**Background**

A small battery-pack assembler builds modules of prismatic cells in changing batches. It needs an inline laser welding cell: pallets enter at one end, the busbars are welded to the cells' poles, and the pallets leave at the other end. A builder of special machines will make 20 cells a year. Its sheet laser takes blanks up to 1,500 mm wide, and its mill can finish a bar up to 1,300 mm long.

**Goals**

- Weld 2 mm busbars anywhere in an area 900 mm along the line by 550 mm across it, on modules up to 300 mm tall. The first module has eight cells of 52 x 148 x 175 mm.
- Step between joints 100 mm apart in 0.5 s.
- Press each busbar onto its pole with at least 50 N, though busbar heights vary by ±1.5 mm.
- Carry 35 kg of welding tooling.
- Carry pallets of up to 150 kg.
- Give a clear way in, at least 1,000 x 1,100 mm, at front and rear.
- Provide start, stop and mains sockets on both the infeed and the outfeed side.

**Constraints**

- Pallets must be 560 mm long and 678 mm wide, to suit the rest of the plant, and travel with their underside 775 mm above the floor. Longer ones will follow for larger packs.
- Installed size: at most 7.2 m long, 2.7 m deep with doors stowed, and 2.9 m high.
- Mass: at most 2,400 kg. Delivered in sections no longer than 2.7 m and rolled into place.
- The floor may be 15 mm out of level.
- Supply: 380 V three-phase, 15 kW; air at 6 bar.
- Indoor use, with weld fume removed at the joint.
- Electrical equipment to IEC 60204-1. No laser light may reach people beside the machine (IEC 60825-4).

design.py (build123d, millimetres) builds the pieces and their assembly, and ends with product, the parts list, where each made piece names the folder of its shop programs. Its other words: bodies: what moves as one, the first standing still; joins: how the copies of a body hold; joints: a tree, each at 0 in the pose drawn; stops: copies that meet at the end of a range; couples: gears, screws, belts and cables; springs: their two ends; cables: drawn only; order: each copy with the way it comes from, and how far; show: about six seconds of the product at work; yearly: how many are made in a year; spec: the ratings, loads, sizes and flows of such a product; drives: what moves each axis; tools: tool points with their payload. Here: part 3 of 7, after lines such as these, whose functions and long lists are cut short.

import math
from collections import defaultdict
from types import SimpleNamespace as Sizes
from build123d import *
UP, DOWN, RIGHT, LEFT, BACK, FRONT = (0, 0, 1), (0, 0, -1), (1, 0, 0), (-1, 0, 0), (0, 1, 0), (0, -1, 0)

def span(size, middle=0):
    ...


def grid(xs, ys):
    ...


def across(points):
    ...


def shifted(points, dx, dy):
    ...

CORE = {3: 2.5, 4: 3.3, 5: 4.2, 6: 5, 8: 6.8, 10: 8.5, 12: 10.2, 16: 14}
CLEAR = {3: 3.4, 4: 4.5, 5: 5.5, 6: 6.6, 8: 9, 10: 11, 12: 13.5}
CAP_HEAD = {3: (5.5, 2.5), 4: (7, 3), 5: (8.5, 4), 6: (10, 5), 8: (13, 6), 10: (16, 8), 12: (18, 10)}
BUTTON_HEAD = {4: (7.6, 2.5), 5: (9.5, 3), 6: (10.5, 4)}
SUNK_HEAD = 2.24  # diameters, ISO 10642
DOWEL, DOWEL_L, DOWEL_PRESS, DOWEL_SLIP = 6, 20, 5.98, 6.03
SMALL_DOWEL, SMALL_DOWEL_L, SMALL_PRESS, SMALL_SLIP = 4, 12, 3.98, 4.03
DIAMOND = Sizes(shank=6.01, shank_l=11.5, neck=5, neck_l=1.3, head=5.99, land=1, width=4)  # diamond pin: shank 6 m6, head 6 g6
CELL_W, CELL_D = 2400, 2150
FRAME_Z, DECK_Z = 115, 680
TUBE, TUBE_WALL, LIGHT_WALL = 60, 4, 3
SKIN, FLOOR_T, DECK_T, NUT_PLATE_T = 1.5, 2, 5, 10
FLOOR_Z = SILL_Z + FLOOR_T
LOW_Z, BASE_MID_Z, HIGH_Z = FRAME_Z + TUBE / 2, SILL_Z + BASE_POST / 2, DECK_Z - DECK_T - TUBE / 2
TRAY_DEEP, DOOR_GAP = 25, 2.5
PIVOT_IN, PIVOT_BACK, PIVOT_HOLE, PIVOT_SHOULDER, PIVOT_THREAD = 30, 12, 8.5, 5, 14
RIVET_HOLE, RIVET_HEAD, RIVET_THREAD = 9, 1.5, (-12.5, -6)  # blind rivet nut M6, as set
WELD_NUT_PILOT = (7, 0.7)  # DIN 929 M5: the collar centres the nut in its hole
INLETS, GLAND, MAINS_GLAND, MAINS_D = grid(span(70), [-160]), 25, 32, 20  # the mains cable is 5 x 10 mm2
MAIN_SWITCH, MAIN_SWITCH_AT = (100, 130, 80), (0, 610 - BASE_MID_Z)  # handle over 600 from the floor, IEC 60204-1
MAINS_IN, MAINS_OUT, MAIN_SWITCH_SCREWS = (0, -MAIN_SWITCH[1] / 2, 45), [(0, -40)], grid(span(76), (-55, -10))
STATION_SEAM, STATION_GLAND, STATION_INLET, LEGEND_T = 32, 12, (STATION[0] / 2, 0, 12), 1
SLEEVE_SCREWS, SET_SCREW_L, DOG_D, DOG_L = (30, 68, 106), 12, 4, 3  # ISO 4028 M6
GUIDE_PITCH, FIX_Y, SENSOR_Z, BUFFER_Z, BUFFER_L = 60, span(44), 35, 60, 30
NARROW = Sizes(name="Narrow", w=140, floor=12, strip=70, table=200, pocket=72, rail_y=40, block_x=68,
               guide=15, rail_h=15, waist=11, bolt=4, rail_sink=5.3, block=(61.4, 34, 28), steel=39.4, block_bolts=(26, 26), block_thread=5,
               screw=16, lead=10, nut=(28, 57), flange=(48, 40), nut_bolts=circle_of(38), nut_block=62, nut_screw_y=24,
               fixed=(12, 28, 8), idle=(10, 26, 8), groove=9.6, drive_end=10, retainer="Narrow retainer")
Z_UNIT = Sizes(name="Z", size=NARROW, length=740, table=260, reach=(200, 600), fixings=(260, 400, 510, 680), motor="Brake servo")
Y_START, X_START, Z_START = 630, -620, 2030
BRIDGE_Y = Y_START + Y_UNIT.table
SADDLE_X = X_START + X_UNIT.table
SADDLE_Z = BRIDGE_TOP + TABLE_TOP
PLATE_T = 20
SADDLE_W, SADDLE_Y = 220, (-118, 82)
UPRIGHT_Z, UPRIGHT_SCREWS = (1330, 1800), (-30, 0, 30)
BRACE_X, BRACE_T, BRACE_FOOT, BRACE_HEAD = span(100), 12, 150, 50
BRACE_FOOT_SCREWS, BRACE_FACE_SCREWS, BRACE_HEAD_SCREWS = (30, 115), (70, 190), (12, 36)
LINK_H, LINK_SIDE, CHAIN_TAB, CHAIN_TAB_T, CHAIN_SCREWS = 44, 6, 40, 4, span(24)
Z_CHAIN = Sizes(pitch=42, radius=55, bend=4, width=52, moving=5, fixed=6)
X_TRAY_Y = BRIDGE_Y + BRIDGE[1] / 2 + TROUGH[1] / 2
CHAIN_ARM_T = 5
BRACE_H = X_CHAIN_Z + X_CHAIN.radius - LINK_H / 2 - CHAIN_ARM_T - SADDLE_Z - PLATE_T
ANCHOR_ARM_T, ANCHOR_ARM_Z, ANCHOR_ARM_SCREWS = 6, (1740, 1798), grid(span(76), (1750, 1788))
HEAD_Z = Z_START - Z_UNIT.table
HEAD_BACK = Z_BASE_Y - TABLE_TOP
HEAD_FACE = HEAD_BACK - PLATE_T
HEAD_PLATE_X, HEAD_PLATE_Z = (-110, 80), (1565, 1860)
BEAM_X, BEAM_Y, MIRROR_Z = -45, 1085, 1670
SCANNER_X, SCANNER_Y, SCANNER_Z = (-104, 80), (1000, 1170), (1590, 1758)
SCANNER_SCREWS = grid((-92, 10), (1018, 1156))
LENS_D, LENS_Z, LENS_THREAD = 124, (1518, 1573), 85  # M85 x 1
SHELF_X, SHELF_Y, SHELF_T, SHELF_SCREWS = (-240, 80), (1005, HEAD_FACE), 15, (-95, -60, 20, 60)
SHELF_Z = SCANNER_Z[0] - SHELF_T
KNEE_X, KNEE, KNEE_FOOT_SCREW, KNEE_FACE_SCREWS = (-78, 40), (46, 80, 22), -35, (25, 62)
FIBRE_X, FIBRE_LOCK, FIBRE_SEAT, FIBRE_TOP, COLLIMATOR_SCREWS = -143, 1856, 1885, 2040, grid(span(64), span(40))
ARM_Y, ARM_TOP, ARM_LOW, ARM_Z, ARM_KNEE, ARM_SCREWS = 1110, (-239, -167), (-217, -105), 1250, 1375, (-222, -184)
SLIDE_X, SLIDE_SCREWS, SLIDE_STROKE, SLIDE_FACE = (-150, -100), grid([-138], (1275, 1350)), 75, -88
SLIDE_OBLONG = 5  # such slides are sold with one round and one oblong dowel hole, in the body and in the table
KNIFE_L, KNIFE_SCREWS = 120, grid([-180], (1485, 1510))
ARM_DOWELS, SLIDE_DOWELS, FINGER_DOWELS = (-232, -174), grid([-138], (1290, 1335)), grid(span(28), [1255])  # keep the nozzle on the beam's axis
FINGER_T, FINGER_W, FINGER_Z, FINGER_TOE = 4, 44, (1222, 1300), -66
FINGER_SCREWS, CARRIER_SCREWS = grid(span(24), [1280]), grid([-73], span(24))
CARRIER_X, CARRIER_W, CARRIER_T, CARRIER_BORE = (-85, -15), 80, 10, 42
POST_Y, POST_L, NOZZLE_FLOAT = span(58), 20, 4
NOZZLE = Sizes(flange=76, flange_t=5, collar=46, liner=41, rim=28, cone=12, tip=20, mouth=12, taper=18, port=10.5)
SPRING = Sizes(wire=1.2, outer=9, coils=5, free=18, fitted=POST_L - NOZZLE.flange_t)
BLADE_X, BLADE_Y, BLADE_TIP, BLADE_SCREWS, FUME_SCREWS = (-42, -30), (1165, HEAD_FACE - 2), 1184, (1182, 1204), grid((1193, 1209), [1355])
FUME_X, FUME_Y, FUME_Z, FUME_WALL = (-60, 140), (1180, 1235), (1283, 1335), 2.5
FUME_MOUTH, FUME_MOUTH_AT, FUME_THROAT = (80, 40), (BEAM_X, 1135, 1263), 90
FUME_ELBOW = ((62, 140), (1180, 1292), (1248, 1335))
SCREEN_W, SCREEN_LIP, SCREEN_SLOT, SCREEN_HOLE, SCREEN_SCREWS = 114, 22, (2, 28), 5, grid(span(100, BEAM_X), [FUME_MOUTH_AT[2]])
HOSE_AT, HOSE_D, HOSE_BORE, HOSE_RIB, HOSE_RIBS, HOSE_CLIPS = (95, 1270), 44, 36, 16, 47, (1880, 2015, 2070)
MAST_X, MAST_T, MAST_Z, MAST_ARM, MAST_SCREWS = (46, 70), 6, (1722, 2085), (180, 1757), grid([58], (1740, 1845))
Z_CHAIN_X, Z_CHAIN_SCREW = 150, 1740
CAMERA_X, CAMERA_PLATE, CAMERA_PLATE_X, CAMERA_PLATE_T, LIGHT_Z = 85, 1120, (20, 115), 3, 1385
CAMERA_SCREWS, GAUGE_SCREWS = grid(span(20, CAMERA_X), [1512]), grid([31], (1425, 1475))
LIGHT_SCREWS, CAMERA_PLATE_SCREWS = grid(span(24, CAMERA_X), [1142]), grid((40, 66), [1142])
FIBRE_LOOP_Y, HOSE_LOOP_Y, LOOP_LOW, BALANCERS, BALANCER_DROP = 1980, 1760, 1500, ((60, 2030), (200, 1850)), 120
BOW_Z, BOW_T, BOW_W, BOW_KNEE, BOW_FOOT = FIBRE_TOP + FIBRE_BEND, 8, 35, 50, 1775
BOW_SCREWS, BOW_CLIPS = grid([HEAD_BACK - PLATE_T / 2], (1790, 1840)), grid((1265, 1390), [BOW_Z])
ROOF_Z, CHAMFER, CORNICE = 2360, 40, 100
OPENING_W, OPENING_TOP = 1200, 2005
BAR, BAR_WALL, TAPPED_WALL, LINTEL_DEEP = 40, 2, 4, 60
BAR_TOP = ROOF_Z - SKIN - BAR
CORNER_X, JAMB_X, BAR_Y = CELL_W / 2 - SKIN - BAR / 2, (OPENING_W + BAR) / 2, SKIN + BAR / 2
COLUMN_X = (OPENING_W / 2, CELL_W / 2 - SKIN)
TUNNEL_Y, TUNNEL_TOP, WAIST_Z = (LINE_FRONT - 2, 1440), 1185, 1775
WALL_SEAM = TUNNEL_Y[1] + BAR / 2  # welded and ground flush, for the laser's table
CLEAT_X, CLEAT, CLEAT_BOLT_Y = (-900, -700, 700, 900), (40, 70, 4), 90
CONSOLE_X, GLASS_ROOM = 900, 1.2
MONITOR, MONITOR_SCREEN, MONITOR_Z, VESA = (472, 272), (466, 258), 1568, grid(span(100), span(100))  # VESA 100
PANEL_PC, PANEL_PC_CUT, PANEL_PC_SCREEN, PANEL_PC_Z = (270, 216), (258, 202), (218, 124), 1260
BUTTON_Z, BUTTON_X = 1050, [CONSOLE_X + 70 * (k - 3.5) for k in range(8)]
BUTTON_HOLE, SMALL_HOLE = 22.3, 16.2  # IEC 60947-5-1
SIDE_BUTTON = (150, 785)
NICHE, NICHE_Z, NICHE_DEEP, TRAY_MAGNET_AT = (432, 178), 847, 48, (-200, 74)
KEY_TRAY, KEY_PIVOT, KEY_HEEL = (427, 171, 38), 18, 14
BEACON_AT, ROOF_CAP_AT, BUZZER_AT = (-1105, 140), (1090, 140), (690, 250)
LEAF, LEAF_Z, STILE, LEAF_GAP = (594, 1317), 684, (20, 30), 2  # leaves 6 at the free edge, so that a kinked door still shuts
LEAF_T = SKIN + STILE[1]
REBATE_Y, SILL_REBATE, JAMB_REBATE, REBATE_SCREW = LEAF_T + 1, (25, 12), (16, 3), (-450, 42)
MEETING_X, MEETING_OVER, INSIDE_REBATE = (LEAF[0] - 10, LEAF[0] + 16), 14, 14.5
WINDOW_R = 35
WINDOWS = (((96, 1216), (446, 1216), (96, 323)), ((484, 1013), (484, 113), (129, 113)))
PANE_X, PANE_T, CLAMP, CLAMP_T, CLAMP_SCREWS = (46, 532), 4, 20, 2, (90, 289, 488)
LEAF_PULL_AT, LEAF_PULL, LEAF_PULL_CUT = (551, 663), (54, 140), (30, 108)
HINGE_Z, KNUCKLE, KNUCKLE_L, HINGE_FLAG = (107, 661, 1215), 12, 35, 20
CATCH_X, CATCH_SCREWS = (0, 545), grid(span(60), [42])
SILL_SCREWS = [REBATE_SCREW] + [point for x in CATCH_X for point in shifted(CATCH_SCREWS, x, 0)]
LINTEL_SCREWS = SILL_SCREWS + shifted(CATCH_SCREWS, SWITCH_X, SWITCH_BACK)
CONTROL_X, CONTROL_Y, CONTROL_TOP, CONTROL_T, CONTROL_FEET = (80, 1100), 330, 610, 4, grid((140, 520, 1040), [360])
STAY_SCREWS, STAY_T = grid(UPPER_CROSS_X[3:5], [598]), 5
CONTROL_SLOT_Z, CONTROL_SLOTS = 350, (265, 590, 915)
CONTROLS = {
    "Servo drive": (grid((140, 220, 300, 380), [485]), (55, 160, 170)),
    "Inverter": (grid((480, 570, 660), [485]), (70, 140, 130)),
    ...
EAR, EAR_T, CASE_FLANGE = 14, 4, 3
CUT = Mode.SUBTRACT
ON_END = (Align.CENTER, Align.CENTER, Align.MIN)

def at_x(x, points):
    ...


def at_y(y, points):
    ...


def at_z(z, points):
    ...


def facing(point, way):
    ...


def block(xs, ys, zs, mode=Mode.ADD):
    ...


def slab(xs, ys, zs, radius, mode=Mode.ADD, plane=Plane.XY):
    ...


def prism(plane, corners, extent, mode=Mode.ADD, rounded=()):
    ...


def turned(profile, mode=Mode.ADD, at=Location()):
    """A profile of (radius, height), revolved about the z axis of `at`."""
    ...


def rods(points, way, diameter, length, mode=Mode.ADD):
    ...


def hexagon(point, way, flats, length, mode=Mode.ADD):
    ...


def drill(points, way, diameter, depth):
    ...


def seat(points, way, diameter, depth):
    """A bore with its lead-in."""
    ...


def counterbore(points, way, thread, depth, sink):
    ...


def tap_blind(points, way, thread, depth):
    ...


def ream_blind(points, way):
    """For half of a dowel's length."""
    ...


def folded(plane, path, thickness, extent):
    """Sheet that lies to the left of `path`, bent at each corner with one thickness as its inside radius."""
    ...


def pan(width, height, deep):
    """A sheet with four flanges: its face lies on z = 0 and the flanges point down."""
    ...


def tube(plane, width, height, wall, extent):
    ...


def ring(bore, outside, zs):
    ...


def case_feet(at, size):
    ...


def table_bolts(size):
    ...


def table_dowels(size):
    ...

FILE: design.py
def make_saddle_upright():
    with BuildPart() as plate:
        slab(span(NARROW.w), UPRIGHT_Z, (-PLATE_T, 0), 4)
        drill(at_z(0, grid(FIX_Y, [Z_START - x for x in Z_UNIT.fixings]) + ANCHOR_ARM_SCREWS), DOWN, 6, PLATE_T)
        counterbore(at_z(0, grid(UPRIGHT_SCREWS, [SADDLE_Z + PLATE_T / 2])), DOWN, 8, PLATE_T, 9)
        counterbore(at_z(0, shifted(grid(BRACE_X, BRACE_FACE_SCREWS), 0, SADDLE_Z + PLATE_T)), DOWN, 6, PLATE_T, 7)
    return plate.part


def make_saddle_brace():
    with BuildPart() as brace:
        prism(Plane.YZ, [(0, 0), (BRACE_FOOT, 0), (BRACE_FOOT, 30), (BRACE_HEAD, BRACE_H), (0, BRACE_H)], span(BRACE_T))
        tap_blind(at_z(0, grid([0], BRACE_FOOT_SCREWS)), UP, 6, 14)
        tap_blind(at_y(0, grid([0], BRACE_FACE_SCREWS)), BACK, 6, 14)
        tap_blind(at_z(BRACE_H, grid([0], BRACE_HEAD_SCREWS)), DOWN, 5, 11)
    return brace.part


CHAIN_ARM_L = X_TRAY_Y - BRIDGE_Y - SADDLE_Y[0]


def make_chain_arm():
    with BuildPart() as arm:
        slab(span(120), (2, CHAIN_ARM_L + 30), (0, CHAIN_ARM_T), 8)
        drill(at_z(0, grid(BRACE_X, BRACE_HEAD_SCREWS)), UP, CLEAR[5], CHAIN_ARM_T)
        drill(at_z(0, shifted(grid([0], CHAIN_SCREWS), 0, CHAIN_ARM_L)), UP, 5, CHAIN_ARM_T)
    return arm.part


Z_ANCHOR = (Z_CHAIN_X, Z_CHAIN_SCREW + Z_CHAIN.pitch)


def make_anchor_arm():
    """Takes the Z chain's fixed end."""
    with BuildPart() as arm:
        slab((SADDLE_X - 50, MAST_ARM[0]), ANCHOR_ARM_Z, (-ANCHOR_ARM_T, 0), 5)
        drill(at_z(0, shifted(ANCHOR_ARM_SCREWS, SADDLE_X, 0)), DOWN, CLEAR[6], ANCHOR_ARM_T)
        drill(at_z(0, shifted(grid(CHAIN_SCREWS, [0]), *Z_ANCHOR)), DOWN, 5, ANCHOR_ARM_T)
    return arm.part


def make_fibre_bow():
    """Holds the fibre's first bend on the head, and leads it past the Z unit."""
    front, end, top = HEAD_BACK - BOW_W, BOW_CLIPS[-1][0] + 15, BOW_Z + 9
    corners = [(front, BOW_FOOT), (HEAD_BACK, BOW_FOOT), (HEAD_BACK, top - BOW_W - BOW_KNEE), (HEAD_BACK + BOW_KNEE, top - BOW_W), (end, top - BOW_W), (end, top), (front, top)]
    with BuildPart() as bow:
        prism(Plane.YZ, corners, (-BOW_T, 0), rounded=[(corner, 5) for corner in corners])
        drill(at_x(0, BOW_SCREWS + BOW_CLIPS), LEFT, CLEAR[6], BOW_T)
    return bow.part


def make_line_hanger(diameter, reach):
    with BuildPart() as hanger:
        rods([(0, 0, 0)], UP, 12, reach)
        rods([(-15, 0, reach)], RIGHT, diameter + 5, 30)
        drill([(-15, 0, reach)], RIGHT, diameter + 0.5, 30)
        drill([(0, 0, 0)], UP, 6, 13)
    return hanger.part


def make_spring_balancer():
    with BuildPart() as balancer:
        rods([(-22, 0, BALANCER_DROP - 50)], RIGHT, 100, 44)
        fillet(balancer.edges().filter_by(GeomType.CIRCLE), 8)
        rods([(0, 0, 1)], UP, 14, 24)
        drill([(0, 0, 1)], UP, 6, 13)
    return balancer.part


# Head
KNEE_FACE, KNEE_FOOT = shifted(grid(KNEE_X, KNEE_FACE_SCREWS), 0, SCANNER_Z[0]), grid(KNEE_X, [HEAD_FACE + KNEE_FOOT_SCREW])


def make_head_plate():
    with BuildPart() as plate:
        slab(HEAD_PLATE_X, HEAD_PLATE_Z, (-PLATE_T, 0), 4)
        counterbore(at_z(0, shifted(across(table_bolts(NARROW)), SADDLE_X, HEAD_Z)), DOWN, 8, PLATE_T, 9)
        drill(at_z(0, shifted(across(table_dowels(NARROW)), SADDLE_X, HEAD_Z)), DOWN, DOWEL_SLIP, PLATE_T)
        counterbore(at_z(-PLATE_T, grid(SHELF_SCREWS, [SHELF_Z + SHELF_T / 2]) + KNEE_FACE), UP, 6, PLATE_T, 7)
        drill(at_z(0, MAST_SCREWS), DOWN, 5, PLATE_T)
        tap_blind([(HEAD_PLATE_X[0], z, HEAD_FACE - y) for y, z in BOW_SCREWS], RIGHT, 6, 14)
    return plate.part


def make_scanner_shelf():
    with BuildPart() as shelf:
        corners = [(SHELF_X[1], SHELF_Y[0]), (SHELF_X[1], SHELF_Y[1]), (HEAD_PLATE_X[0], SHELF_Y[1]), (SHELF_X[0], ARM_Y + 30), (SHELF_X[0], ARM_Y - 20), (HEAD_PLATE_X[0], SHELF_Y[0])]
        prism(Plane.XY, corners, (0, SHELF_T), rounded=[(corner, 5) for corner in corners])
        seat([(BEAM_X, BEAM_Y, SHELF_T)], DOWN, LENS_THREAD + 5, SHELF_T)
        drill(at_z(0, SCANNER_SCREWS + KNEE_FOOT), UP, CLEAR[6], SHELF_T)
        counterbore(at_z(SHELF_T, grid(ARM_SCREWS, [ARM_Y + PLATE_T / 2]) + grid([sum(BLADE_X) / 2], BLADE_SCREWS)), DOWN, 6, SHELF_T, 7)
        drill(at_z(0, CAMERA_PLATE_SCREWS), UP, 5, SHELF_T)
        drill(at_z(0, grid(ARM_DOWELS, [ARM_Y + PLATE_T / 2])), UP, DOWEL_SLIP, SHELF_T)
        tap_blind(at_y(SHELF_Y[1], grid(SHELF_SCREWS, [SHELF_T / 2])), FRONT, 6, 14)
    return shelf.part


def make_shelf_brace():
    foot, height, nose = KNEE
    with BuildPart() as brace:
        prism(Plane.YZ, [(0, 0), (0, height), (-nose, height), (-foot, nose), (-foot, 0)], span(BRACE_T))
        tap_blind([(0, KNEE_FOOT_SCREW, 0)], UP, 6, 14)
        tap_blind(at_y(0, grid([0], KNEE_FACE_SCREWS)), FRONT, 6, 14)
    return brace.part


def make_hold_down_arm():
    with BuildPart() as arm:
        knee = (ARM_TOP[1], ARM_KNEE)
        prism(Plane.XY, [(ARM_LOW[0], ARM_Z), (ARM_LOW[1], ARM_Z), (ARM_LOW[1], ARM_KNEE), knee, (ARM_TOP[1], SHELF_Z), (ARM_TOP[0], SHELF_Z), (ARM_LOW[0], ARM_KNEE)], (-PLATE_T, 0), rounded=[(knee, 12)])
        tap_blind(at_y(SHELF_Z, grid(ARM_SCREWS, [-PLATE_T / 2])), FRONT, 6, 14)
        drill(at_z(0, SLIDE_SCREWS + KNIFE_SCREWS), DOWN, 5, PLATE_T)
        ream_blind(at_y(SHELF_Z, grid(ARM_DOWELS, [-PLATE_T / 2])), FRONT)
        drill(at_z(0, SLIDE_DOWELS), DOWN, SMALL_PRESS, PLATE_T)
    return arm.part


def make_hood_hanger():
    with BuildPart() as hanger:
        prism(Plane.YZ, [(BLADE_TIP, FUME_Z[1] + 1), (BLADE_Y[1], FUME_Z[1] + 1), (BLADE_Y[1], SHELF_Z), (BLADE_Y[0], SHELF_Z), (BLADE_Y[0], SHELF_Z - 30)], BLADE_X)
        tap_blind(at_z(SHELF_Z, grid([sum(BLADE_X) / 2], BLADE_SCREWS)), DOWN, 6, 14)
        drill(at_x(BLADE_X[0], FUME_SCREWS), RIGHT, 4, BLADE_X[1] - BLADE_X[0])
    return hanger.part


def inset(extent, by):
    return extent[0] + by, extent[1] - by


def make_fume_hood():
    x, y, z = FUME_MOUTH_AT
    with BuildPart() as hood:
        block(span(SCREEN_W, x), (y, y + 10), span(16, z))  # ears for the spark screen
        drill(at_y(y, SCREEN_SCREWS), BACK, CORE[4], 9)
        for wall, mode in ((0, Mode.ADD), (FUME_WALL, CUT)):
            block(inset(FUME_X, wall), inset(FUME_Y, wall), inset(FUME_Z, wall), mode)
            block(*[inset(extent, wall) for extent in FUME_ELBOW], mode)
            block(inset((FUME_X[0], FUME_X[0] + FUME_THROAT), wall), (FUME_Y[0], FUME_Y[0] + 10), inset(FUME_Z, wall), mode)
            with BuildSketch(Plane.XZ.offset(-y)):
                with Locations((x, z)):
                    Rectangle(FUME_MOUTH[0] - 2 * wall, FUME_MOUTH[1] - 2 * wall)
            with BuildSketch(Plane.XZ.offset(-FUME_Y[0])):
                with Locations((FUME_X[0] + FUME_THROAT / 2, sum(FUME_Z) / 2)):
                    Rectangle(FUME_THROAT - 2 * wall, FUME_Z[1] - FUME_Z[0] - 2 * wall)
            loft(ruled=True, mode=mode)
            rods([(*HOSE_AT, FUME_Z[1] - FUME_WALL)], UP, HOSE_BORE - 0.5 - 2 * wall, 28, mode)
        block((BLADE_X[1], BLADE_X[1] + 6), (BLADE_TIP, BLADE_Y[1]), (FUME_Z[1], FUME_Z[1] + 30))
        for y in (BLADE_TIP + 2, BLADE_Y[1] - 2):  # ribs
            prism(Plane.XZ, [(BLADE_X[1] + 6, FUME_Z[1]), (FUME_ELBOW[0][0], FUME_Z[1]), (BLADE_X[1] + 6, FUME_Z[1] + 30)], span(4, -y))
        drill(at_x(BLADE_X[1], FUME_SCREWS), RIGHT, CLEAR[4], 6)
    return hood.part


def make_spark_screen():
    """Keeps sparks out of the hood, and glare off its rim and underside."""
    x, y, z = FUME_MOUTH_AT
    low, high = span(FUME_MOUTH[1], z)
    with BuildPart() as screen:
        folded(Plane.YZ, [(y + SCREEN_LIP, low - SKIN), (y, low - SKIN), (y, high)], SKIN, span(SCREEN_W, x))
        with BuildSketch(Plane.XZ.offset(-y)):
            with Locations((x, z + 2)):
                with GridLocations(SCREEN_SLOT[0] + SKIN, 0, 21, 1):
                    Rectangle(*SCREEN_SLOT)
        extrude(amount=SKIN, mode=CUT)
        drill(at_y(y, SCREEN_SCREWS), FRONT, SCREEN_HOLE, SKIN)
    return screen.part


def make_fume_hose():
    crest, root = HOSE_D / 2, HOSE_D / 2 - 3
    ribs = [p for k in range(2, HOSE_RIBS) for p in ((crest, k * HOSE_RIB + 4), (root, k * HOSE_RIB + 10), (crest, k * HOSE_RIB + 16))]
    with BuildPart() as hose:
        turned([(HOSE_BORE / 2, 0), (crest, 0), *ribs, (HOSE_BORE / 2, HOSE_RIBS * HOSE_RIB)])
    return hose.part


def make_hose_band():
    with BuildPart() as band:
        ring(HOSE_D, HOSE_D + 1.4, span(9))
        rods([(-10, HOSE_D / 2 + 4.7, 0)], RIGHT, 9, 20)
    return band.part


def make_hose_clip():
    x, y = sum(MAST_X) / 2 - HOSE_AT[0], HEAD_BACK + MAST_T - HOSE_AT[1]
    with BuildPart() as clip:
        block((x - 8, 0), (y, y + 2), span(16))
        rods([(0, 0, -8)], UP, HOSE_D + 3.6, 16)
        drill([(0, 0, -8)], UP, HOSE_D, 16)
        drill([(x, y, 0)], BACK, CLEAR[5], 2)
    return clip.part


def make_hose_mast():
    with BuildPart() as mast:
        knee = (MAST_X[1], MAST_ARM[1])
        corners = [(MAST_X[0], MAST_Z[0]), (MAST_ARM[0], MAST_Z[0]), MAST_ARM, knee, (MAST_X[1], MAST_Z[1]), (MAST_X[0], MAST_Z[1])]
        prism(Plane.XY, corners, (-MAST_T, 0), rounded=[(corner, 4) for corner in corners])
        drill(at_z(0, MAST_SCREWS), DOWN, CLEAR[5], MAST_T)
        drill(at_z(0, grid([sum(MAST_X) / 2], HOSE_CLIPS) + shifted(grid(CHAIN_SCREWS, [Z_CHAIN_SCREW]), Z_CHAIN_X, 0)), DOWN, 5, MAST_T)
    return mast.part


def make_camera_bracket():
    with BuildPart() as bracket:
        folded(Plane.YZ, [(CAMERA_PLATE + 32, SHELF_Z), (CAMERA_PLATE, SHELF_Z), (CAMERA_PLATE, LIGHT_Z), (CAMERA_PLATE + 32, LIGHT_Z)], CAMERA_PLATE_T, CAMERA_PLATE_X)
        drill(at_z(SHELF_Z, CAMERA_PLATE_SCREWS), DOWN, CLEAR[5], CAMERA_PLATE_T)
        drill(at_y(CAMERA_PLATE, CAMERA_SCREWS + GAUGE_SCREWS), BACK, CLEAR[4], CAMERA_PLATE_T)
        drill(at_z(LIGHT_Z, LIGHT_SCREWS), UP, CLEAR[4], CAMERA_PLATE_T)
    return bracket.part


CAMERA_Y = CAMERA_PLATE - 17


def make_camera():
    with BuildPart() as camera:
        slab(span(34, CAMERA_X), span(34, CAMERA_Y), (1490, 1532), 3)
        turned([(0, 1432), (13, 1432), (13, 1428), (16, 1428), (16, 1450), (14, 1452), (14, 1460), (16, 1462), (16, 1482), (12.7, 1484), (12.7, 1490), (0, 1490)], at=Pos(CAMERA_X, CAMERA_Y))
        drill(at_y(CAMERA_PLATE, CAMERA_SCREWS), FRONT, 4, 6)
    return camera.part


def make_ring_light():
    with BuildPart() as light:
        turned([(22, 0), (50, 0), (50, -16), (44, -16), (22, -8)], at=Pos(CAMERA_X, CAMERA_Y, LIGHT_Z))
        drill(at_z(LIGHT_Z, LIGHT_SCREWS), DOWN, 4, 6)
    return light.part


def make_height_sensor():
    with BuildPart() as sensor:
        slab(span(25, GAUGE_SCREWS[0][0]), (CAMERA_PLATE - 55, CAMERA_PLATE), (1410, 1490), 3)
        drill(at_y(CAMERA_PLATE, GAUGE_SCREWS), FRONT, 4, 6)
    return sensor.part


# The beam comes in along x, is turned to the rear by the first mirror and down by the second
MIRRORS = {"mirror X": facing((BEAM_X, BEAM_Y - 42, MIRROR_Z), UP) * Rot(0, 0, 45), "mirror Y": facing((BEAM_X, BEAM_Y, MIRROR_Z), RIGHT) * Rot(0, 0, 45)}
FIBRE_Y = BEAM_Y - 42

def make_scanner_housing():
    with BuildPart() as housing:
        block(SCANNER_X, SCANNER_Y, SCANNER_Z)
        chamfer(housing.edges().group_by(Axis.Y)[0], 3)
        block((SCANNER_X[1] - 1, SCANNER_X[1]), span(2, SCANNER_Y[0] + 14), SCANNER_Z, CUT)  # seam of the front plate
        block((SCANNER_X[1], SCANNER_X[1] + 3), (1040, 1140), (1602, 1645))  # cooling block
        block(span(76, BEAM_X), (SCANNER_Y[0] + 8, BEAM_Y + 36), (SCANNER_Z[0] + 25, MIRROR_Z + 32), CUT)  # mirror chamber
        drill([(BEAM_X, BEAM_Y, SCANNER_Z[0])], UP, LENS_THREAD, 12)
        drill([(BEAM_X, BEAM_Y, SCANNER_Z[0])], UP, 66, 30)
        drill([(SCANNER_X[0], FIBRE_Y, MIRROR_Z)], RIGHT, 30, 30)
        drill(at_z(SCANNER_Z[0], SCANNER_SCREWS), UP, 6, 12)
        drill(at_x(SCANNER_X[0], shifted(COLLIMATOR_SCREWS, FIBRE_Y, MIRROR_Z)), RIGHT, 5, 10)
        for place in MIRRORS.values():
            turned([(0, 30), (5.05, 30), (5.05, 44.9), (9.2, 44.9), (9.2, 78.1), (0, 78.1)], CUT, place)
    return housing.part


def make_scanner_mirror():
    with BuildPart() as rotor:
        turned([(0, 18), (5, 18), (5, 45), (9, 45), (9, 78), (0, 78)])
        slab(span(44), span(40), span(4), 10, plane=Plane.XZ)
    return rotor.part


def make_field_lens():
    low, high = LENS_Z
    with BuildPart() as lens:
        turned([(0, low + 4), (LENS_D / 2 - 8, low + 4), (LENS_D / 2 - 8, low), (LENS_D / 2, low), (LENS_D / 2, high - 4), (LENS_D / 2 - 4, high),
                (LENS_THREAD / 2 + 2, high), (LENS_THREAD / 2 + 2, SCANNER_Z[0]), (LENS_THREAD / 2, SCANNER_Z[0]), (LENS_THREAD / 2, SCANNER_Z[0] + 10), (0, SCANNER_Z[0] + 10)])
    return lens.part


def make_collimator():
    with BuildPart() as body:
        block((FIBRE_X - 28, SCANNER_X[0] - 8), span(50, FIBRE_Y), span(60, MIRROR_Z))  # 45 degree mirror
        block((SCANNER_X[0] - 8, SCANNER_X[0]), span(78, FIBRE_Y), span(60, MIRROR_Z))
        turned([(0, 1700), (22, 1700), (22, 1800), (25, 1800), (25, 1814), (20, 1814), (20, 1836), (24, 1836), (24, 1866), (15, FIBRE_SEAT), (0, FIBRE_SEAT)], at=Pos(FIBRE_X, FIBRE_Y))
        slab(span(52, FIBRE_X), span(52, FIBRE_Y), (1742, 1796), 4)  # drawer of the protective glass
        drill([(FIBRE_X, FIBRE_Y, FIBRE_SEAT)], DOWN, 16, 42)  # QBH socket
        block(span(4.4, FIBRE_X), span(23, FIBRE_Y), (FIBRE_LOCK, FIBRE_SEAT), CUT)  # its bayonet
        drill([(FIBRE_X, FIBRE_Y, FIBRE_LOCK + 2)], DOWN, 24, 4.2)
        drill(at_x(SCANNER_X[0], shifted(COLLIMATOR_SCREWS, FIBRE_Y, MIRROR_Z)), LEFT, CLEAR[5], 8)
    return body.part


def make_focus_ring():
    with BuildPart() as grip:
        ring(40, 46, (1814, 1836))
    return grip.part


def make_fibre_plug():
    with BuildPart() as plug:
        turned([(0, FIBRE_SEAT - 40), (8, FIBRE_SEAT - 40), (8, FIBRE_SEAT), (12, FIBRE_SEAT), (12, 1950), (0, 1950)])
        rods([(-11, 0, FIBRE_LOCK)], RIGHT, 4, 22)  # bayonet pins
    return plug.part


def make_fibre_boot():
    with BuildPart() as boot:
        turned([(0, 1950), (14, 1950), (14, FIBRE_TOP - 6), (10, FIBRE_TOP), (0, FIBRE_TOP)])
    return boot.part


def make_air_knife():
    with BuildPart() as knife:
        block((-190, -115), (ARM_Y - 6, ARM_Y), (1477, 1517))
        prism(Plane.XZ, [(-135, 1488), (-115, 1488), (-108, 1500), (-115, 1508), (-135, 1508)], span(KNIFE_L, -BEAM_Y))
        drill(at_y(ARM_Y, KNIFE_SCREWS), FRONT, CLEAR[5], 6)
    return knife.part


SLIDE_RODS = grid([-115], span(24, BEAM_Y))


def slide_dowel_holes(points, way, depth):
    """The oblong hole points at the round one."""
    first, second = points
    drill([first], way, SMALL_SLIP, depth)
    with BuildSketch(Plane(second, x_dir=Vector(second) - Vector(first), z_dir=way)) as oblong:
        SlotOverall(SLIDE_OBLONG, SMALL_SLIP)
    extrude(oblong.sketch, depth, dir=way, mode=CUT)


def make_air_slide_body():
    with BuildPart() as body:
        slab(SLIDE_X, (2 * BEAM_Y - ARM_Y, ARM_Y), (ARM_Z, ARM_KNEE), 2)
        drill(at_z(ARM_Z, SLIDE_RODS), UP, 8.1, 118)
        counterbore(at_y(2 * BEAM_Y - ARM_Y, SLIDE_SCREWS), BACK, 5, 50, 10)
        slide_dowel_holes(at_y(ARM_Y, SLIDE_DOWELS), FRONT, 5)
    return body.part


def make_air_slide_table():
    with BuildPart() as slide:
        block((SLIDE_X[1] + 0.1, SLIDE_FACE), span(FINGER_W, BEAM_Y), (ARM_Z - 12, ARM_KNEE - 3))
        block((-128, SLIDE_FACE), span(FINGER_W, BEAM_Y), (ARM_Z - 12, ARM_Z))
        rods(at_z(ARM_Z, SLIDE_RODS), UP, 8, 115)
        drill(at_x(SLIDE_FACE, shifted(FINGER_SCREWS, BEAM_Y, 0)), LEFT, 5, 9)
        slide_dowel_holes(at_x(SLIDE_FACE, shifted(FINGER_DOWELS, BEAM_Y, 0)), LEFT, 9)
    return slide.part


def make_hold_down_finger():
    with BuildPart() as finger:
        folded(Plane.XZ, [(SLIDE_FACE, FINGER_Z[1]), (SLIDE_FACE, FINGER_Z[0]), (FINGER_TOE, FINGER_Z[0])], FINGER_T, span(FINGER_W))
        drill(at_x(SLIDE_FACE, FINGER_SCREWS), RIGHT, CLEAR[5], FINGER_T)
        drill(at_x(SLIDE_FACE, FINGER_DOWELS), RIGHT, SMALL_PRESS, FINGER_T)
        drill(at_z(FINGER_Z[0], CARRIER_SCREWS), UP, CLEAR[4], FINGER_T)
    return finger.part


def make_nozzle_carrier():
    with BuildPart() as carrier:
        slab(CARRIER_X, span(CARRIER_W), (-CARRIER_T, 0), 8)
        seat([(BEAM_X, 0, 0)], DOWN, CARRIER_BORE, CARRIER_T)
        drill(at_z(0, CARRIER_SCREWS), DOWN, 4, CARRIER_T)
        drill(at_z(0, grid([BEAM_X], POST_Y)), DOWN, 5, CARRIER_T)
    return carrier.part


NOZZLE_TOP = POST_L - NOZZLE_FLOAT
NOZZLE_PROFILE = [(NOZZLE.mouth / 2, -NOZZLE.cone), (NOZZLE.tip / 2, -NOZZLE.cone), (NOZZLE.tip / 2 + 6, 0), (NOZZLE.flange / 2, 0), (NOZZLE.flange / 2, NOZZLE.flange_t),
                  (NOZZLE.collar / 2, NOZZLE.flange_t), (NOZZLE.collar / 2, NOZZLE_TOP), (NOZZLE.liner / 2, NOZZLE_TOP), (NOZZLE.liner / 2, NOZZLE.rim),
                  (NOZZLE.mouth / 2 + (NOZZLE.cone + NOZZLE.rim) * math.tan(math.radians(NOZZLE.taper)), NOZZLE.rim)]


def make_copper_nozzle():
    """Its cone goes on up through the carrier, and shades the laminate from the weld."""
    with BuildPart() as nozzle:
        turned(NOZZLE_PROFILE)
        drill(at_z(0, grid([0], POST_Y)), UP, 6.4, NOZZLE.flange_t)
        drill([(NOZZLE.collar / 2, 0, NOZZLE.port)], LEFT, 5, 12)  # shield gas
    return nozzle.part


def make_nozzle_spring():  # the coil is drawn as its envelope
    with BuildPart() as spring:
        ring(SPRING.outer - 2 * SPRING.wire, SPRING.outer, (0, SPRING.fitted))
    return spring.part


def make_gas_fitting():
    with BuildPart() as fitting:
        turned([(1, -4), (2.5, -4), (2.5, 0), (4.5, 0), (4.5, 16), (2, 16), (2, 4), (1, 4)])
    return fitting.part


# Cabin
def make_cabin_post():
    with BuildPart() as post:
        tube(Plane.XY, BAR, BAR, BAR_WALL, (DECK_Z, BAR_TOP))
    return post.part


def make_console_post():
    with BuildPart() as post:
        tube(Plane.XY, BAR, BAR, TAPPED_WALL, (DECK_Z, BAR_TOP))
        drill(at_y(BAR / 2, grid([0], span(100, MONITOR_Z))), FRONT, 4, TAPPED_WALL)
    return post.part


def make_cabin_sill():
    with BuildPart() as sill:
        tube(Plane.YZ, BAR, BAR, BAR_WALL, span(CORNER_X - JAMB_X - BAR))
    return sill.part


def make_door_lintel():
    with BuildPart() as lintel:
        tube(Plane.YZ, LINTEL_DEEP, BAR, TAPPED_WALL, span(OPENING_W))
        drill(at_z(-BAR / 2, shifted(LINTEL_SCREWS, 0, -SKIN - LINTEL_DEEP / 2)), UP, 4, TAPPED_WALL)
    return lintel.part


def rebate_bar(screws):
    with BuildPart() as bar:
        block(span(OPENING_W), (REBATE_Y, REBATE_Y + SILL_REBATE[0]), (0, SILL_REBATE[1]))
        drill(at_z(0, screws), UP, CLEAR[4], SILL_REBATE[1])
    return bar.part


def make_sill_rebate():
    return rebate_bar(SILL_SCREWS)


def make_lintel_rebate():
    return rebate_bar(LINTEL_SCREWS)


def make_jamb_rebate():
    with BuildPart() as bar:
        block(span(JAMB_REBATE[0]), (REBATE_Y, REBATE_Y + JAMB_REBATE[1]), (DECK_Z + SILL_REBATE[1], OPENING_TOP - SILL_REBATE[1]))
    return bar.part


def make_tunnel_bar():
    with BuildPart() as bar:
        tube(Plane.ZX, BAR, BAR, BAR_WALL, TUNNEL_Y)
    return bar.part


def make_wall_bar():
    with BuildPart() as bar:
        tube(Plane.ZX, BAR, BAR, BAR_WALL, (TUNNEL_Y[1] + BAR, CELL_D - SKIN - BAR))
    return bar.part


BEARER_IN = 4


def make_roof_bearer():
    with BuildPart() as bearer:
        tube(Plane.ZX, BAR, BAR, BAR_WALL, (0, CELL_D))
        prism(Plane.YZ, [(BEARER_IN - 1, -BAR / 2 - 1), (CELL_D - BEARER_IN + 1, -BAR / 2 - 1), (CELL_D - BEARER_IN - BAR - 1, BAR / 2 + 1), (BEARER_IN + BAR + 1, BAR / 2 + 1)], span(2 * BAR), Mode.INTERSECT)
    return bearer.part


def make_cabin_cleat():
    with BuildPart() as cleat:
        block(span(CLEAT[0]), (SKIN + BAR, SKIN + BAR + CLEAT[1]), (0, CLEAT[2]))
        drill([(0, CLEAT_BOLT_Y, 0)], UP, CLEAR[8], CLEAT[2])
    return cleat.part


def fascia(bottom, extent):
    folded(Plane.YZ, [(CORNICE, ROOF_Z), (CHAMFER, ROOF_Z), (0, ROOF_Z - CHAMFER), (0, bottom)], SKIN, extent)


def make_column_skin():
    with BuildPart() as skin:
        fascia(DECK_Z, span(COLUMN_X[1] - COLUMN_X[0]))
    return skin.part


def make_header_skin():
    with BuildPart() as skin:
        fascia(OPENING_TOP, span(OPENING_W))
    return skin.part


def make_console_skin():
    with BuildPart() as skin:
        fascia(DECK_Z, COLUMN_X)
        with BuildSketch(Plane.XZ):
            for size, z in ((MONITOR, MONITOR_Z), (PANEL_PC_CUT, PANEL_PC_Z), (NICHE, NICHE_Z + NICHE[1] / 2)):
                with Locations((CONSOLE_X, z)):
                    RectangleRounded(*size, 1)
            with Locations((BUTTON_X[0], BUTTON_Z)):
                Circle(SMALL_HOLE / 2)
            with Locations(*grid(BUTTON_X[1:], [BUTTON_Z])):
                Circle(BUTTON_HOLE / 2)
        extrude(amount=-SKIN, mode=CUT)
    return skin.part


def tunnel_wall():
    prism(Plane.YZ, [(0, DECK_Z), (TUNNEL_Y[0], DECK_Z), (TUNNEL_Y[0], TUNNEL_TOP), (WALL_SEAM, TUNNEL_TOP), (WALL_SEAM, ROOF_Z), (CHAMFER, ROOF_Z), (0, ROOF_Z - CHAMFER)], span(SKIN))


def make_left_wall():
    with BuildPart() as wall:
        tunnel_wall()
    return wall.part


def make_right_wall():
    with BuildPart() as wall:
        tunnel_wall()
        drill([(SKIN, *SIDE_BUTTON)], LEFT, SMALL_HOLE, 2 * SKIN)
    return wall.part


def make_rear_side_wall():
    with BuildPart() as wall:
        prism(Plane.YZ, [(TUNNEL_Y[1], DECK_Z), (CELL_D, DECK_Z), (CELL_D, ROOF_Z - CHAMFER), (CELL_D - CHAMFER, ROOF_Z), (WALL_SEAM, ROOF_Z), (WALL_SEAM, TUNNEL_TOP), (TUNNEL_Y[1], TUNNEL_TOP)], span(SKIN))
    return wall.part


def roof(side, fittings):
    block((0, side * COLUMN_X[1]), (CORNICE, CELL_D - CORNICE), (-SKIN, 0))
    drill(at_z(0, fittings), DOWN, BUTTON_HOLE, SKIN)


def make_left_roof():
    with BuildPart() as sheet:
        roof(-1, [BEACON_AT])
    return sheet.part


def make_right_roof():
    with BuildPart() as sheet:
        roof(1, [ROOF_CAP_AT, BUZZER_AT])
    return sheet.part


# Folding doors: a leaf's face lies on z = 0, with x and y from its lower left corner
def leaf_skin():
    slab((0, LEAF[0]), (0, LEAF[1]), (-SKIN, 0), 1)
    for corners in WINDOWS:
        with BuildSketch() as window:
            Polygon(*corners[::-1], align=None)
            offset(amount=WINDOW_R)
        extrude(window.sketch, SKIN, both=True, mode=CUT)


def make_inner_leaf_skin():
    with BuildPart() as skin:
        leaf_skin()
    return skin.part


def make_outer_leaf_skin():
    with BuildPart() as skin:
        leaf_skin()
        block(span(LEAF_PULL_CUT[0], LEAF_PULL_AT[0]), span(LEAF_PULL_CUT[1], LEAF_PULL_AT[1]), (-SKIN, 0), CUT)
    return skin.part


def make_meeting_strip():
    with BuildPart() as strip:
        slab(MEETING_X, (-MEETING_OVER, LEAF[1] + MEETING_OVER), (0, SKIN), 3)
    return strip.part


def make_leaf_stile():
    with BuildPart() as stile:
        tube(Plane.ZX, STILE[1], STILE[0], BAR_WALL, (0, LEAF[1]))
    return stile.part


CLAMP_Z = -SKIN - STILE[1] / 2


def make_leaf_rail():
    with BuildPart() as rail:
        tube(Plane.YZ, *STILE, BAR_WALL, (STILE[0], LEAF[0] - STILE[0]))
        drill(at_y(STILE[0] / 2, grid(CLAMP_SCREWS, [0])), FRONT, CORE[4], BAR_WALL)  # pilots for tapping screws 4.2
    return rail.part


def make_filter_pane():
    with BuildPart() as pane:
        slab(PANE_X, (STILE[0] + 4, LEAF[1] - STILE[0] - 4), (-PANE_T, 0), 3)
    return pane.part


def make_pane_clamp():
    length = PANE_X[1] - PANE_X[0]
    with BuildPart() as clamp:
        block(span(length), (0, CLAMP), (0, CLAMP_T))
        block(span(length), (0, CLAMP_T), (0, CLAMP))
        drill([(x - sum(PANE_X) / 2, 0, STILE[1] / 2 - PANE_T) for x in CLAMP_SCREWS], BACK, CLEAR[5], CLAMP_T)  # room to push it onto the pane
    return clamp.part


def hinge_half(side, zs):
    rods([(0, 0, zs[0])], UP, KNUCKLE - 0.4, KNUCKLE_L)
    block((0, side * HINGE_FLAG), (KNUCKLE / 2 - 2, KNUCKLE / 2), zs)


def make_hinge_pin_half(side):
    with BuildPart() as half:
        hinge_half(side, (-KNUCKLE_L, 0))
        turned([(0, 0), (3, 0), (3, 21), (2, 22), (0, 22)])
    return half.part


def make_hinge_socket_half(side):
    with BuildPart() as half:
        hinge_half(side, (0, KNUCKLE_L))
        drill([(0, 0, 0)], UP, 6.2, 25)
    return half.part


def make_door_bumper():
    with BuildPart() as bumper:
        Cone(8, 6, KNUCKLE, align=ON_END)
    return bumper.part


def make_fold_bumper():
    with BuildPart() as bumper:
        Cone(5, 4, KNUCKLE, align=ON_END)
    return bumper.part


def catch_base():
    slab(span(72), (LEAF_T + 1, 52), (0, 4), 3)
    drill(at_z(0, CATCH_SCREWS), UP, CLEAR[4], 4)


def make_door_catch():
    with BuildPart() as catch:
        catch_base()
        rods(at_z(4, grid(span(30), [LEAF_T + 10])), UP, 20, 16)
        fillet(catch.edges().group_by(Axis.Z)[-1], 5)
    return catch.part


def make_door_switch():
    with BuildPart() as switch:
        catch_base()
        block(span(48), (LEAF_T + 2, 52), (4, 16))
    return switch.part


def make_switch_actuator():
    with BuildPart() as actuator:
        slab(span(48), span(10), (-8, 0), 2)
    return actuator.part


# Console: fittings seat on z = 0 and face +z
def make_monitor():
    with BuildPart() as monitor:
        slab(span(MONITOR[0] + 24), span(MONITOR[1] + 28), (-20, 0), 4)
        slab(span(300), span(200), (-BAR, -20), 10)
        block(span(MONITOR_SCREEN[0] + 2 * GLASS_ROOM), span(MONITOR_SCREEN[1] + 2 * GLASS_ROOM), (-2, 0), CUT)
        drill(at_z(-BAR, VESA), UP, 4, 8)
    return monitor.part


def make_screen(size, rise=0, face=0):
    with BuildPart() as screen:
        block(span(size[0]), span(size[1], rise), (face - 2, face))
    return screen.part


STRAP_SCREWS = grid((JAMB_X - CONSOLE_X, CORNER_X - CONSOLE_X), span(100))


def make_monitor_strap():
    with BuildPart() as strap:
        slab(span(584), span(140), (-FLOOR_T, 0), 5)
        drill(at_z(0, VESA + STRAP_SCREWS), DOWN, CLEAR[4], FLOOR_T)
    return strap.part


PANEL_PC_SCREWS = grid(span(200), span(150))


def make_touch_panel():
    with BuildPart() as panel:
        slab(span(PANEL_PC[0]), span(PANEL_PC[1]), (0, 6), 8)
        chamfer(panel.edges().group_by(Axis.Z)[-1], 2)
        block(span(PANEL_PC_SCREEN[0] + 2 * GLASS_ROOM), span(PANEL_PC_SCREEN[1] + 2 * GLASS_ROOM, 6), (4, 6), CUT)
        slab(span(PANEL_PC_CUT[0] - 1), span(PANEL_PC_CUT[1] - 1), (-32, 0), 3)
        drill(at_z(-32, PANEL_PC_SCREWS), UP, 4, 8)
    return panel.part


def make_touch_panel_clamp():
    edge = PANEL_PC_CUT[0] / 2 + 5
    with BuildPart() as clamp:
        folded(Plane.XZ, [(-edge, -SKIN), (-edge, -32 - SKIN), (edge, -32 - SKIN), (edge, -SKIN)], SKIN, span(24))
        drill(at_z(-32, grid(span(200), [0])), DOWN, CLEAR[4], SKIN)
    return clamp.part


def operator(head):
    """A 22 mm operator: its threaded neck, and the profile of its head from the neck to the axis."""
    turned([(0, -16), (11, -16), (11, 0), *head])


def make_button_bezel():
    with BuildPart() as bezel:
        operator([(14.5, 0), (14.5, 9), (13, 11), (11.5, 11), (11.5, 5), (0, 5)])
    return bezel.part


def make_legend_plate():
    with BuildPart() as plate:
        slab(span(30), (-15, 32), (0, LEGEND_T), 2)
        block(span(26), (19, 30), (LEGEND_T, 2 * LEGEND_T))
        drill([(0, 0, 0)], UP, BUTTON_HOLE, LEGEND_T)
    return plate.part


def make_button_cap():
    with BuildPart() as cap:
        turned([(0, 5), (11.4, 5), (11.4, 12), (10, 13.5), (0, 13.5)])
    return cap.part


def make_selector_knob():
    with BuildPart() as knob:
        rods([(0, 0, 5)], UP, 22.8, 8)
        slab(span(7), span(22), (13, 26), 3)
    return knob.part


def make_emergency_stop():
    with BuildPart() as stop:
        operator([(14.75, 0), (14.75, 11), (9, 11), (9, 20), (20, 22), (20, 33), (15, 39), (0, 39)])
    return stop.part


def make_main_switch_handle():
    with BuildPart() as handle:
        operator([(28, 0), (28, 16), (0, 16)])
        slab(span(64), span(64), (0, 5), 5)
        slab(span(12), span(54), (16, 34), 5)
    return handle.part


def make_main_switch():
    width, height, depth = MAIN_SWITCH
    with BuildPart() as switch:
        slab(span(width), span(height), (0, depth), 6)
        drill([(0, 0, depth)], DOWN, 22, 18)
        drill([MAINS_IN], BACK, MAINS_GLAND, 12)
        drill(at_z(0, MAINS_OUT), UP, MAINS_GLAND, 12)
        drill(at_z(0, MAIN_SWITCH_SCREWS), UP, 4, 12)
    return switch.part


def make_data_socket():
    with BuildPart() as socket:
        operator([(0, 0)])
        slab(span(26), span(31), (0, 4), 2)
        block(span(13), span(6), (-8, 4), CUT)
    return socket.part


def make_contact_block():
    with BuildPart() as contacts:
        block(span(30), span(38), (-45, 0))
        drill([(0, 0, 0)], DOWN, 22, 16)
    return contacts.part


def make_metal_button():
    with BuildPart() as button:
        turned([(0, -26), (8, -26), (8, 0), (10, 0), (9, 2.5), (6, 2.5), (6, 4), (0, 4)])
    return button.part


NICHE_BOX = (NICHE_Z - 10, NICHE_Z + NICHE[1] + 3)


def make_keyboard_niche():
    with BuildPart() as niche:
        pan(NICHE[0] + 2 * SKIN, NICHE_BOX[1] - NICHE_BOX[0], NICHE_DEEP)
        drill([(-NICHE[0], NICHE_Z + KEY_PIVOT - sum(NICHE_BOX) / 2, KEY_PIVOT - SKIN - NICHE_DEEP)], RIGHT, CLEAR[6], 2 * NICHE[0])
        drill(at_z(0, [TRAY_MAGNET_AT]), DOWN, CLEAR[4], SKIN)
    return niche.part


def make_tray_magnet():
    with BuildPart() as magnet:
        turned([(2, 0), (5, 0), (5, 34), (6, 34), (6, NICHE_DEEP - SKIN), (0, NICHE_DEEP - SKIN), (0, 8), (2, 8)])
    return magnet.part


KEY_PIVOT_Y = KEY_TRAY[1] / 2 - KEY_HEEL
KEYBOARD_AT, KEYBOARD_SCREWS, MOUSE_AT, TRAY_KNOB_AT = (-50, 12), grid(span(200), [0]), (160, 25), (0, KEY_TRAY[1] / 2 - 12)


def make_keyboard_tray():
    with BuildPart() as tray:
        pan(*KEY_TRAY)
        drill([(-KEY_TRAY[0] / 2, -KEY_PIVOT_Y, -KEY_PIVOT)], RIGHT, PIVOT_HOLE, KEY_TRAY[0])
        drill(at_z(0, [*shifted(KEYBOARD_SCREWS, *KEYBOARD_AT), TRAY_KNOB_AT]), DOWN, CLEAR[4], SKIN)
    return tray.part


def make_keyboard():
    with BuildPart() as keyboard:
        slab(span(290), span(104), (0, 22), 5)
        with Locations((0, 0, 22)):
            with GridLocations(19, 19, 14, 5):
                Box(16, 16, 6, align=ON_END)
        drill(at_z(0, KEYBOARD_SCREWS), UP, 4, 8)
    return keyboard.part


def make_mouse():
    with BuildPart() as mouse:
        slab(span(60), span(100), (0, 35), 28)
        fillet(mouse.edges().group_by(Axis.Z)[-1], 22)
    return mouse.part


def make_tray_knob():
    with BuildPart() as knob:
        turned([(2, 0), (6, 0), (6, 4), (11, 6), (11, 9), (9, 10), (0, 10), (0, 8), (2, 8)])
    return knob.part


def make_stack_light():
    with BuildPart() as light:
        operator([(30, 0), (30, 8), (11, 14), (11, 120), (27, 130), (27, 177), (0, 177)])
        rods([(0, -14, 60)], BACK, 48, 28)  # folding knuckle
    return light.part


def make_stack_light_lens():
    with BuildPart() as lens:
        turned([(0, 177), (27, 177), (27, 260), (23, 265), (0, 265)])
    return lens.part


def make_roof_cap():
    with BuildPart() as cap:
        operator([(36, 0), (36, 10), (22, 22), (0, 24)])
    return cap.part


def make_roof_buzzer():
    with BuildPart() as buzzer:
        operator([(30, 0), (30, 20), (26, 24), (25, 46), (22, 49), (0, 49)])
    return buzzer.part


# Controls
def unit_screws(size):
    return grid([0], span(size[1] + EAR))


def make_control_plate():
    with BuildPart() as plate:
        folded(Plane.YZ, [(CONTROL_Y, CONTROL_TOP), (CONTROL_Y, FLOOR_Z), (CONTROL_Y + 60, FLOOR_Z)], CONTROL_T, CONTROL_X)
        drill(at_z(FLOOR_Z, CONTROL_FEET), UP, CLEAR[5], CONTROL_T)
        drill([p for places, size in CONTROLS.values() for place in places for p in at_y(CONTROL_Y, shifted(unit_screws(size), *place))], BACK, 4, CONTROL_T)
        drill(at_y(CONTROL_Y, STAY_SCREWS), BACK, CLEAR[5], CONTROL_T)
        for x in CONTROL_SLOTS:
            slab(span(300, x), span(60, CONTROL_SLOT_Z), (-CONTROL_Y - CONTROL_T, -CONTROL_Y), 10, CUT, Plane.XZ)
    return plate.part


def make_plate_stay():
    with BuildPart() as stay:
        block(span(40), (-12, HIGH_Z - TUBE / 2 - STAY_SCREWS[0][1]), (0, STAY_T))
        drill([(0, 0, 0)], UP, 5, STAY_T)
    return stay.part


def make_edge_guard():
    """Lines a cable slot of the control plate."""
    with BuildPart() as guard:
        slab(span(300), span(60), (-CONTROL_T, 0), 10)
        for zs in ((0, 1.5), (-CONTROL_T - 1.5, -CONTROL_T)):
            slab(span(301.2), span(61.2), zs, 10.6)
        slab(span(295), span(55), (-CONTROL_T - 1.5, 1.5), 7.5, CUT)
    return guard.part


def make_control_unit(name):
    """A cased unit with two ears and a front that is stepped back above and below."""
    size = width, height, depth = CONTROLS[name][1]
    with BuildPart() as unit:
        block(span(width), span(height), (0, depth - 14))
        block(span(width), span(height - 30), (depth - 14, depth))
        block(span(width - 14), span(height / 5, height / 10), (depth - 1, depth), CUT)
        block(span(min(width, 40)), span(height + 2 * EAR), (0, EAR_T))
        drill(at_z(0, unit_screws(size)), UP, CLEAR[4], EAR_T)
    return unit.part


def make_floor_case(size):
    """A steel case on two flanges, with cooling slots in its front."""
    width, depth, height = size
    with BuildPart() as case:
        slab(span(width), span(depth), (0, height), 8)
        block(span(width + 44), span(depth - 40), (0, CASE_FLANGE))
        drill(at_z(0, case_feet((0, 0), size)), UP, CLEAR[5], CASE_FLANGE)
        with Locations((55 - width / 2, -depth / 2, height / 2)):
            with Locations(*[(0, 0, height * k / 10) for k in range(-4, 5)]):
                Box(80, 8, height / 20, mode=CUT)
    return case.part


# Standard parts
def shank(thread, length, start=0):
    return [(thread / 2, -start), (thread / 2, 0.5 - length), (thread / 2 - 0.5, -length), (0, -length)]


def make_cap_screw(thread, length):
    head, key = CAP_HEAD[thread]
    with BuildPart() as screw:
        turned([(0, thread), (head / 2, thread), (head / 2, 0), *shank(thread, length)])
        hexagon((0, 0, thread), DOWN, key, 0.55 * thread, CUT)
    return screw.part


def make_button_screw(thread, length):
    head, key = BUTTON_HEAD[thread]
    with BuildPart() as screw:
        turned([(0, 0.55 * thread), (0.24 * head, 0.55 * thread), (0.45 * head, 0.22 * thread), (head / 2, 0), *shank(thread, length)])
        hexagon((0, 0, 0.55 * thread), DOWN, key, 0.35 * thread, CUT)
    return screw.part


def make_countersunk_screw(thread, length):
    head = SUNK_HEAD * thread / 2
    with BuildPart() as screw:
        turned([(0, 0), (head, 0), *shank(thread, length, head - thread / 2)])
        hexagon((0, 0, 0), DOWN, round(1.3 * thread) / 2, 0.4 * thread, CUT)
    return screw.part


def make_shoulder_screw(shoulder, length, thread, threaded, head, high):
    with BuildPart() as screw:
        turned([(0, high), (head / 2, high), (head / 2, 0), (shoulder / 2, 0), (shoulder / 2, -length), *shank(thread, length + threaded, length)])
        hexagon((0, 0, high), DOWN, shoulder / 2, 3, CUT)
    return screw.part


def make_sleeve_screw():
    top = SET_SCREW_L - DOG_L
    with BuildPart() as screw:
        turned([(0, top), (3, top), (3, 0), (DOG_D / 2, 0), (DOG_D / 2, -DOG_L), (0, -DOG_L)])
        hexagon((0, 0, top), DOWN, 3, 3.5, CUT)
    return screw.part


def make_nut(thread, across_flats, height):
    with BuildPart() as nut:
        hexagon((0, 0, 0), UP, across_flats, height)
        drill([(0, 0, 0)], UP, thread, height)
    return nut.part


def make_weld_nut():
    with BuildPart() as nut:
        hexagon((0, 0, 0), UP, 10, 4)
        rods([(0, 0, 0)], DOWN, *WELD_NUT_PILOT)
        drill([(0, 0, -1)], UP, 5, 5)
    return nut.part


def make_tapping_screw():
    with BuildPart() as screw:
        turned([(0, 3.5), (2.6, 3.5), (4, 2), (4, 0), (2.1, 0), (2.1, -6.1), (0.4, -9.5), (0, -9.5)])
        block(span(4), span(1), (1.5, 3.5), CUT)
        block(span(1), span(4), (1.5, 3.5), CUT)
    return screw.part


def make_nyloc_nut(thread, across_flats, height, overall):
    with BuildPart() as nut:
        hexagon((0, 0, 0), UP, across_flats, height)
        rods([(0, 0, 0)], UP, 0.9 * across_flats, overall)
        drill([(0, 0, 0)], UP, thread, overall)
    return nut.part


def make_rivet_nut():
    body, (end, neck) = RIVET_HOLE / 2, RIVET_THREAD
    with BuildPart() as nut:
        turned([(3, end), (body, end), (body, neck), (6, neck + 0.5), (6, -TUBE_WALL), (body, -TUBE_WALL), (body, 0), (6.5, 0), (6.5, RIVET_HEAD), (3.6, RIVET_HEAD), (3.6, neck), (3, neck)])
    return nut.part


def make_weld_stud():
    with BuildPart() as pin:
        turned([(0, 0), (3.75, 0), (3.75, 1), (3, 1), (3, 11.5), (2.5, 12), (0, 12)])
    return pin.part


LUG_END = (26, 0, 3.5)


def make_ring_terminal():
    with BuildPart() as lug:
        ring(6.4, 12, (0, 1))
        block((5, 12), span(5), (0, 1))
        rods([LUG_END], LEFT, 6.6, 16)
    return lug.part


def make_pivot_washer():
    with BuildPart() as washer:
        ring(13.2, 20, (0, DOOR_GAP - 0.1))
    return washer.part


def make_washer(bore, outside, thickness):
    with BuildPart() as washer:
        ring(bore, outside, (0, thickness))
    return washer.part


def make_dowel(diameter, length):
    with BuildPart() as dowel:
        Cylinder(diameter / 2, length, align=ON_END)
        chamfer(dowel.edges().filter_by(GeomType.CIRCLE), 0.5)
    return dowel.part


DIAMOND_NECK = DIAMOND.shank_l, DIAMOND.shank_l + DIAMOND.neck_l
